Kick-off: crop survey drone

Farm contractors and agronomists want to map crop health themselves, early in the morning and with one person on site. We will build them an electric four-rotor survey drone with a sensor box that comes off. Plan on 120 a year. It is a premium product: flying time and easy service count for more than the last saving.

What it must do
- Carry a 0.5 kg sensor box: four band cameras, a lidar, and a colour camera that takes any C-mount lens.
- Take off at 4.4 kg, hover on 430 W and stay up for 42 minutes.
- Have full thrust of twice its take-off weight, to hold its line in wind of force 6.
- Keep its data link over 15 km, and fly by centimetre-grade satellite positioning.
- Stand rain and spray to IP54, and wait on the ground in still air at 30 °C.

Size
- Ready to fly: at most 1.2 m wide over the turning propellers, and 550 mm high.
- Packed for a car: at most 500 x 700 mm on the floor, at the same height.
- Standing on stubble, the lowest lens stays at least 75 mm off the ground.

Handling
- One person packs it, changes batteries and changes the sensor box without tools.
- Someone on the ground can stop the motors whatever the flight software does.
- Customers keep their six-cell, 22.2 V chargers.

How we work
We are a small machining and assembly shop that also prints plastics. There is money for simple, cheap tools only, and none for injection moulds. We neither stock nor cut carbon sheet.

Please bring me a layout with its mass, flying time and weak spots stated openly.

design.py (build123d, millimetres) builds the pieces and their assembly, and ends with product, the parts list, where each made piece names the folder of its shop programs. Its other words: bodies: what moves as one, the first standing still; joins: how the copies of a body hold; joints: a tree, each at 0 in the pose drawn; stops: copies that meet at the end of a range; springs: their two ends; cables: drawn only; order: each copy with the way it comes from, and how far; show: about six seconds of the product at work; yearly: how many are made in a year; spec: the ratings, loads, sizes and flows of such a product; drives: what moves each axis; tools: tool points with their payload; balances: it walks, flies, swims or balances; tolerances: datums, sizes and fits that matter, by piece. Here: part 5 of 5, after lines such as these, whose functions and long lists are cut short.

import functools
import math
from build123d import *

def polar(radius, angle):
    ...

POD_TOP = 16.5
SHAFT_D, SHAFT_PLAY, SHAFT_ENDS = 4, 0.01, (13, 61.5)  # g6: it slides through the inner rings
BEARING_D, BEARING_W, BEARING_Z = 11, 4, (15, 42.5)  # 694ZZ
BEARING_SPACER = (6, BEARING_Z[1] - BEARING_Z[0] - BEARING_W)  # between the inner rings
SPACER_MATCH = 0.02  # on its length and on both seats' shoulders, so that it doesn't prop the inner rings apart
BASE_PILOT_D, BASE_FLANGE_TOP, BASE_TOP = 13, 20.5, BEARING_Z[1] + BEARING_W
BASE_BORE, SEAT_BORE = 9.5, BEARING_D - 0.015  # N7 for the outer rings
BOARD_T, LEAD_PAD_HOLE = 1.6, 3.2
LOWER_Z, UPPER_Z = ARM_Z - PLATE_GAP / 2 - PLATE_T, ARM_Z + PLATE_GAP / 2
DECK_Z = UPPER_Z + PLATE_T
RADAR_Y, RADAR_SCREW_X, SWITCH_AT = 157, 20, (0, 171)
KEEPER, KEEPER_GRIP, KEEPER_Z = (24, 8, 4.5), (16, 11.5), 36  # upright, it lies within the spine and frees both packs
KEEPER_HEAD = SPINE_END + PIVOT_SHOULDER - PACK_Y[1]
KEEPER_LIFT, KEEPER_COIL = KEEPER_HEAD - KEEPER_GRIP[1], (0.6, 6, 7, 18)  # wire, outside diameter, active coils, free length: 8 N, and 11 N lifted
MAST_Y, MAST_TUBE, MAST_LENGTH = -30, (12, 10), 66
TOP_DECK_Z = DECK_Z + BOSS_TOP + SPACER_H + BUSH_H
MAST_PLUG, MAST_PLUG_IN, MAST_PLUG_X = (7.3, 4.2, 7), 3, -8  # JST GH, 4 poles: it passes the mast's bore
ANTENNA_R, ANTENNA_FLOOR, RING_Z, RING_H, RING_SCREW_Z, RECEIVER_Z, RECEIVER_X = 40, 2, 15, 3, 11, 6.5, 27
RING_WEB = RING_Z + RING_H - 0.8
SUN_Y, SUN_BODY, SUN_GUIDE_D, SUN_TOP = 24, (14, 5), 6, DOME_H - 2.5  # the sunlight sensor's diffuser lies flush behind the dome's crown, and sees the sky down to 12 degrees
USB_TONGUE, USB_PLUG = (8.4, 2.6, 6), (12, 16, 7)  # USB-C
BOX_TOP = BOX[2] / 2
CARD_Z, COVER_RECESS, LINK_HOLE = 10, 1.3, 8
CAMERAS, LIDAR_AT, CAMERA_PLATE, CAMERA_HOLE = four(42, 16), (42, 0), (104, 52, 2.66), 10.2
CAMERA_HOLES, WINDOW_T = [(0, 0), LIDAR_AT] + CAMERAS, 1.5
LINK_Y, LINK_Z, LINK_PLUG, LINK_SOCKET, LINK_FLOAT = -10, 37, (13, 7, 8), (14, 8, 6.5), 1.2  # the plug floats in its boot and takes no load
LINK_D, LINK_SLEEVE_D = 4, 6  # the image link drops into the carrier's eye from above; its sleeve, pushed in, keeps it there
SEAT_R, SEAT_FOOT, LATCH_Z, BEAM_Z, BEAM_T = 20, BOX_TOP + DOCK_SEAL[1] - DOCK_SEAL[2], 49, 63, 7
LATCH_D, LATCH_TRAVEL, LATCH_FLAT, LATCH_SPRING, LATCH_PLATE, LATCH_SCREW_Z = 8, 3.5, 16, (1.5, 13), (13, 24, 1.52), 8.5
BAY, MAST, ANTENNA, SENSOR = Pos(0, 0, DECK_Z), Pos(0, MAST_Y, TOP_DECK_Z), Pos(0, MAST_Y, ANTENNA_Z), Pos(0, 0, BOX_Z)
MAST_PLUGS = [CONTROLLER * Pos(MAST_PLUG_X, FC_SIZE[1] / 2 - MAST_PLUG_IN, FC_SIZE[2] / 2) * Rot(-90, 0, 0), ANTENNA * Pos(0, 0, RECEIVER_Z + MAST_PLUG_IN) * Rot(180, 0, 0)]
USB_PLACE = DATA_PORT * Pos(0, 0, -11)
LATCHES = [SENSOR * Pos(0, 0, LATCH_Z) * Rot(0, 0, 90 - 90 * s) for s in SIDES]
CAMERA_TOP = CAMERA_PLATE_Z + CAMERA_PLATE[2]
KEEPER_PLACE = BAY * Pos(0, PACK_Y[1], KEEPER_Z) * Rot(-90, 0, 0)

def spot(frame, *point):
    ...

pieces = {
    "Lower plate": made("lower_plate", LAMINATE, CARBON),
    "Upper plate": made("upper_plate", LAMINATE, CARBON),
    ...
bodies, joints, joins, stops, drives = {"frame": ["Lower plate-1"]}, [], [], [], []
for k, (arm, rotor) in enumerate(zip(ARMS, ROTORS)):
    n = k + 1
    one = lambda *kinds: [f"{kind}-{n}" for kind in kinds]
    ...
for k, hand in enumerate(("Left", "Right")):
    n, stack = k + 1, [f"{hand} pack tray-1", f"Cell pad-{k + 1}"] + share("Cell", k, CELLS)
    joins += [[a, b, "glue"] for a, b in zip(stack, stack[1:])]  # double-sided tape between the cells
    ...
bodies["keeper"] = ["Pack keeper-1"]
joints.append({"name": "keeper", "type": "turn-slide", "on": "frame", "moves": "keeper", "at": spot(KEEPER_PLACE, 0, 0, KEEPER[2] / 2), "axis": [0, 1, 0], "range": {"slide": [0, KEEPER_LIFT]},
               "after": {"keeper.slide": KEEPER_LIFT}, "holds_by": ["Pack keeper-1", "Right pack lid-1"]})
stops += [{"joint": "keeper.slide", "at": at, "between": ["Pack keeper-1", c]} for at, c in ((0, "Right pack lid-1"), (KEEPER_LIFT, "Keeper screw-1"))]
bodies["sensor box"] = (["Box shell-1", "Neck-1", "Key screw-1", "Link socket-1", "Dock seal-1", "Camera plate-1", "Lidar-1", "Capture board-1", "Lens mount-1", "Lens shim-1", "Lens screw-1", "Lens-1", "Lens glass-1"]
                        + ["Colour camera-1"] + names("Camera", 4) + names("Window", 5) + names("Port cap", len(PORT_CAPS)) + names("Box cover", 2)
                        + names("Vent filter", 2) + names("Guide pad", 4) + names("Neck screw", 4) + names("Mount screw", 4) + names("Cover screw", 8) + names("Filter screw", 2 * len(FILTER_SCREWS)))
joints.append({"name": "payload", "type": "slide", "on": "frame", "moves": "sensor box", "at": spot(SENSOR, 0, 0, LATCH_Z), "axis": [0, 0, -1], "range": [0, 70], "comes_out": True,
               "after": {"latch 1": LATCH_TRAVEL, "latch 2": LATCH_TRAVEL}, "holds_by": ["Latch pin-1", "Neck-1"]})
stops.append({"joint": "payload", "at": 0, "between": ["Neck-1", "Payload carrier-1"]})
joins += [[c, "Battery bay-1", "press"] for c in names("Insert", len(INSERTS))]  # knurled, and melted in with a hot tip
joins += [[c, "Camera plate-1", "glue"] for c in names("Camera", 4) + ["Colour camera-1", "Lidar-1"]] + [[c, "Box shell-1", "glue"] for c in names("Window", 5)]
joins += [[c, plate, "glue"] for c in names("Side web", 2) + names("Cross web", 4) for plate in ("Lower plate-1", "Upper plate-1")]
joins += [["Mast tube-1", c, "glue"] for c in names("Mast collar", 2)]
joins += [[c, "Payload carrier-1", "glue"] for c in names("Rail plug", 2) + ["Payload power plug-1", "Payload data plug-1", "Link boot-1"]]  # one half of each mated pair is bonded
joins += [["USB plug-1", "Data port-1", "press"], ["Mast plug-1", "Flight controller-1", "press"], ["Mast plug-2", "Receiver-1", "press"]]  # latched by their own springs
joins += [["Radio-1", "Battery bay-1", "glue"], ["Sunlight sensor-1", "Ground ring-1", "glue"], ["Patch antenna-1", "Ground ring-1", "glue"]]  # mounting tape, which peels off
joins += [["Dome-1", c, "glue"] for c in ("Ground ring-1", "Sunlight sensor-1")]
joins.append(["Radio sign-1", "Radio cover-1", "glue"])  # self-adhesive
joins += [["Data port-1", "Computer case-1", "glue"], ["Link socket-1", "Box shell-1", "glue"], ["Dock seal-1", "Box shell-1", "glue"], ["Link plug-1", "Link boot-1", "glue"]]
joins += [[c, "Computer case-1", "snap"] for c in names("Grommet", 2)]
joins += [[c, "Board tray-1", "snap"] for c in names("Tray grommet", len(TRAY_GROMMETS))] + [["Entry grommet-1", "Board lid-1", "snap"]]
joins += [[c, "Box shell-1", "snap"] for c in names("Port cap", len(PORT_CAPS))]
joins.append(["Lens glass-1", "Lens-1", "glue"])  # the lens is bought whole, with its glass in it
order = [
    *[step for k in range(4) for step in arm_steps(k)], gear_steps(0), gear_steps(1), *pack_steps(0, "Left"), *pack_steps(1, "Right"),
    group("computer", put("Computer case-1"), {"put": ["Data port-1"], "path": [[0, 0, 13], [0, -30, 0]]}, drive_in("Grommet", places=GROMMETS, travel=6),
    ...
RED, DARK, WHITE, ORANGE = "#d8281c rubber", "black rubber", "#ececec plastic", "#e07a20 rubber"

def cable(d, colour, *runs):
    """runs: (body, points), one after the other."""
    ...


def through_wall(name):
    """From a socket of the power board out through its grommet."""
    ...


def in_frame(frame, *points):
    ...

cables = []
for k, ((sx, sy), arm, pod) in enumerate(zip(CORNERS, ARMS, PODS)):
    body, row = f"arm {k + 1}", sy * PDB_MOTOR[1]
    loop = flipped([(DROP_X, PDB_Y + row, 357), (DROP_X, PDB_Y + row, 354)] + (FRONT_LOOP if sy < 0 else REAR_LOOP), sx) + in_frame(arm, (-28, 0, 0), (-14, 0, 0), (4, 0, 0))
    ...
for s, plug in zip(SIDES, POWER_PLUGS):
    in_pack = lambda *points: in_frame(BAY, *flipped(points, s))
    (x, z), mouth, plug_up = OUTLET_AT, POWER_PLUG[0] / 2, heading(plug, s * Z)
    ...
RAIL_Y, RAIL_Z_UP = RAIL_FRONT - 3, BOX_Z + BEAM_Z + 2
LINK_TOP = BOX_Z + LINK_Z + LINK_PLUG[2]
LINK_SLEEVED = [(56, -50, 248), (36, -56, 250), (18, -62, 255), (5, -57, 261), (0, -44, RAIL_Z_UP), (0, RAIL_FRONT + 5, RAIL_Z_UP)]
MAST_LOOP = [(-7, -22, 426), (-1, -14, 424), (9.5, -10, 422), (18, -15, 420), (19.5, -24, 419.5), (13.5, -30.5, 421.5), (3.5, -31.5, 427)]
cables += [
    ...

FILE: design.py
    # the image link: one finished lead from the computer through the carrier's eye to the docking plug, and the dark sleeve that lies over part of it
    cable(LINK_D, WHITE, ("frame", in_frame(USB_PLACE, (0, USB_PLUG[1] - 4, -USB_PLUG[2] / 2), (0, USB_PLUG[1] + 2, -USB_PLUG[2] / 2))
                          + [(14, -135, 322), (48, -85, 318), (76, -66, 295), (81, -55, 272), (73, -50, 254)] + LINK_SLEEVED
                          + [(0, LINK_Y - 12 + u, RAIL_Z_UP - 11.7 + v) for u, v in (polar(12, angle) for angle in (90, 60, 30, 0))] + [(0, LINK_Y, LINK_TOP)])),
    cable(LINK_SLEEVE_D, DARK, ("frame", LINK_SLEEVED)),
    # the receiver's lead has a loop under the top deck, which lets the antenna stand 50 off the mast and leaves the controller free on its dampers
    cable(3, DARK, ("frame", in_frame(MAST_PLUGS[0], (0, 0, MAST_PLUG[2]), (0, 0, MAST_PLUG[2] + 3)) + MAST_LOOP + [(0, MAST_Y, TOP_DECK_Z + 1), (0, MAST_Y, TOP_DECK_Z + 10)]
                    + in_frame(MAST_PLUGS[1], (0, 0, MAST_PLUG[2])))),
    # patch antenna, sunlight sensor, radar and arming button
    cable(1.5, DARK, ("frame", in_frame(ANTENNA, (0, 0, RECEIVER_Z + 4.5), (0, 0, RING_Z + RING_H)))),
    cable(1.5, DARK, ("frame", in_frame(ANTENNA, (0, 9, RECEIVER_Z + 3), (0, 13, RECEIVER_Z + 4.5), (0, SUN_Y - SUN_BODY[0] / 2, RING_WEB - 3)))),
    cable(2.5, DARK, ("frame", through_wall("radar") + [(-8, -88, 360), (-4, -80, 353), (-2, -60, 348), (-2, 80, 348), (0, RADAR_Y - 16, 348), (0, RADAR_Y - 3, 342), (0, RADAR_Y, LOWER_Z)])),
    cable(2, DARK, ("frame", through_wall("button") + [(8, -88, 360), (4, -80, 353), (2, -60, 348), (2, 80, 348), (3, SWITCH_AT[1] - 20, 347), (1, SWITCH_AT[1] - 4, 349), (*SWITCH_AT, DECK_Z - 12)])),
    # inside the sensor box
    cable(2, DARK, ("sensor box", in_frame(SENSOR, (0, LINK_Y, BOX_TOP - 4), (0, LINK_Y, CARD_Z + BOARD_T - 0.2)))),
    *[cable(1, ORANGE, ("sensor box", in_frame(SENSOR, (x, y, CAMERA_TOP + 14 - 2 * ((x, y) == LIDAR_AT)), (x, y, CARD_Z - 0.2)))) for x, y in CAMERA_HOLES],
]

FOUR = (1, 2, 3, 4)
STOWED = {name: value for joint in joints if joint["name"].startswith("fold") for name, value in joint["after"].items()}
product = {
    "name": "Crop survey drone",
    "yearly": 120,
    "pieces": pieces,
    "bodies": bodies,
    "joins": joins,
    "joints": joints,
    "stops": stops,
    "drives": drives,
    "springs": [{"copy": f"Latch spring-{k + 1}", "from": ["frame", spot(latch, LATCH_SPRING[0], 0, 0)], "to": [f"latch pin {k + 1}", spot(latch, LATCH_SPRING[1], 0, 0)]} for k, latch in enumerate(LATCHES)]
    + [{"copy": "Keeper spring-1", "from": ["keeper", spot(KEEPER_PLACE, 0, 0, KEEPER[2])], "to": ["frame", spot(KEEPER_PLACE, 0, 0, KEEPER_HEAD)]}],
    "tools": [{"on": "Payload carrier-1", "at": spot(SENSOR, 0, 0, SEAT_FOOT), "payload_kg": 0.5}],
    "balances": True,
    "tolerances": {
        "Motor base": {"datums": [[*polar(BASE_PILOT_D / 2 + 1, 45), POD_TOP], [0, 0, BEARING_Z[0] + BEARING_W / 2]],
                       "features": [{"at": [(BASE_BORE + SEAT_BORE) / 4, 0, z], "place": SPACER_MATCH} for z in (BEARING_Z[0] + BEARING_W, BEARING_Z[1])]},
        "Bearing spacer": {"datums": [[(BEARING_SPACER[0] + SHAFT_D) / 4, 0, 0], [0, 0, BEARING_SPACER[1] / 2]],
                           "features": [{"at": [(BEARING_SPACER[0] + SHAFT_D) / 4, 0, BEARING_SPACER[1]], "place": SPACER_MATCH}]},
    },
    "cables": cables,
    "order": order,
    "show": [
        {"move": {f"rotor {n}": 1440 for n in FOUR}, "seconds": 2.5, "steady": True},
        {"move": {**STOWED, **{f"rotor {n}": 1440 + STOWED[f"rotor {n}"] % 360 for n in FOUR}, "latch 1": LATCH_TRAVEL, "latch 2": LATCH_TRAVEL, "keeper.slide": KEEPER_LIFT}, "seconds": 1},
        {"move": {**{f"fold {n}": 90 for n in FOUR}, "payload": 60, "keeper.turn": 90}, "seconds": 1},
        {"move": {**{f"fold {n}": 0 for n in FOUR}, "payload": 0, "keeper.turn": 0}, "seconds": 1},
        {"move": {**{name: 0 for name in STOWED}, **{f"rotor {n}": 1800 for n in FOUR}, "latch 1": 0, "latch 2": 0, "keeper.slide": 0}, "seconds": 1},
    ],
    "spec": {
        "grams": 4400,
        "volts": 22.2, "watts": 430, "run_hours": 0.7,
        "loads": [{"on": f"Hub plate-{n}", "newtons": 24, "way": [0, 0, 1]} for n in FOUR],
    },
}
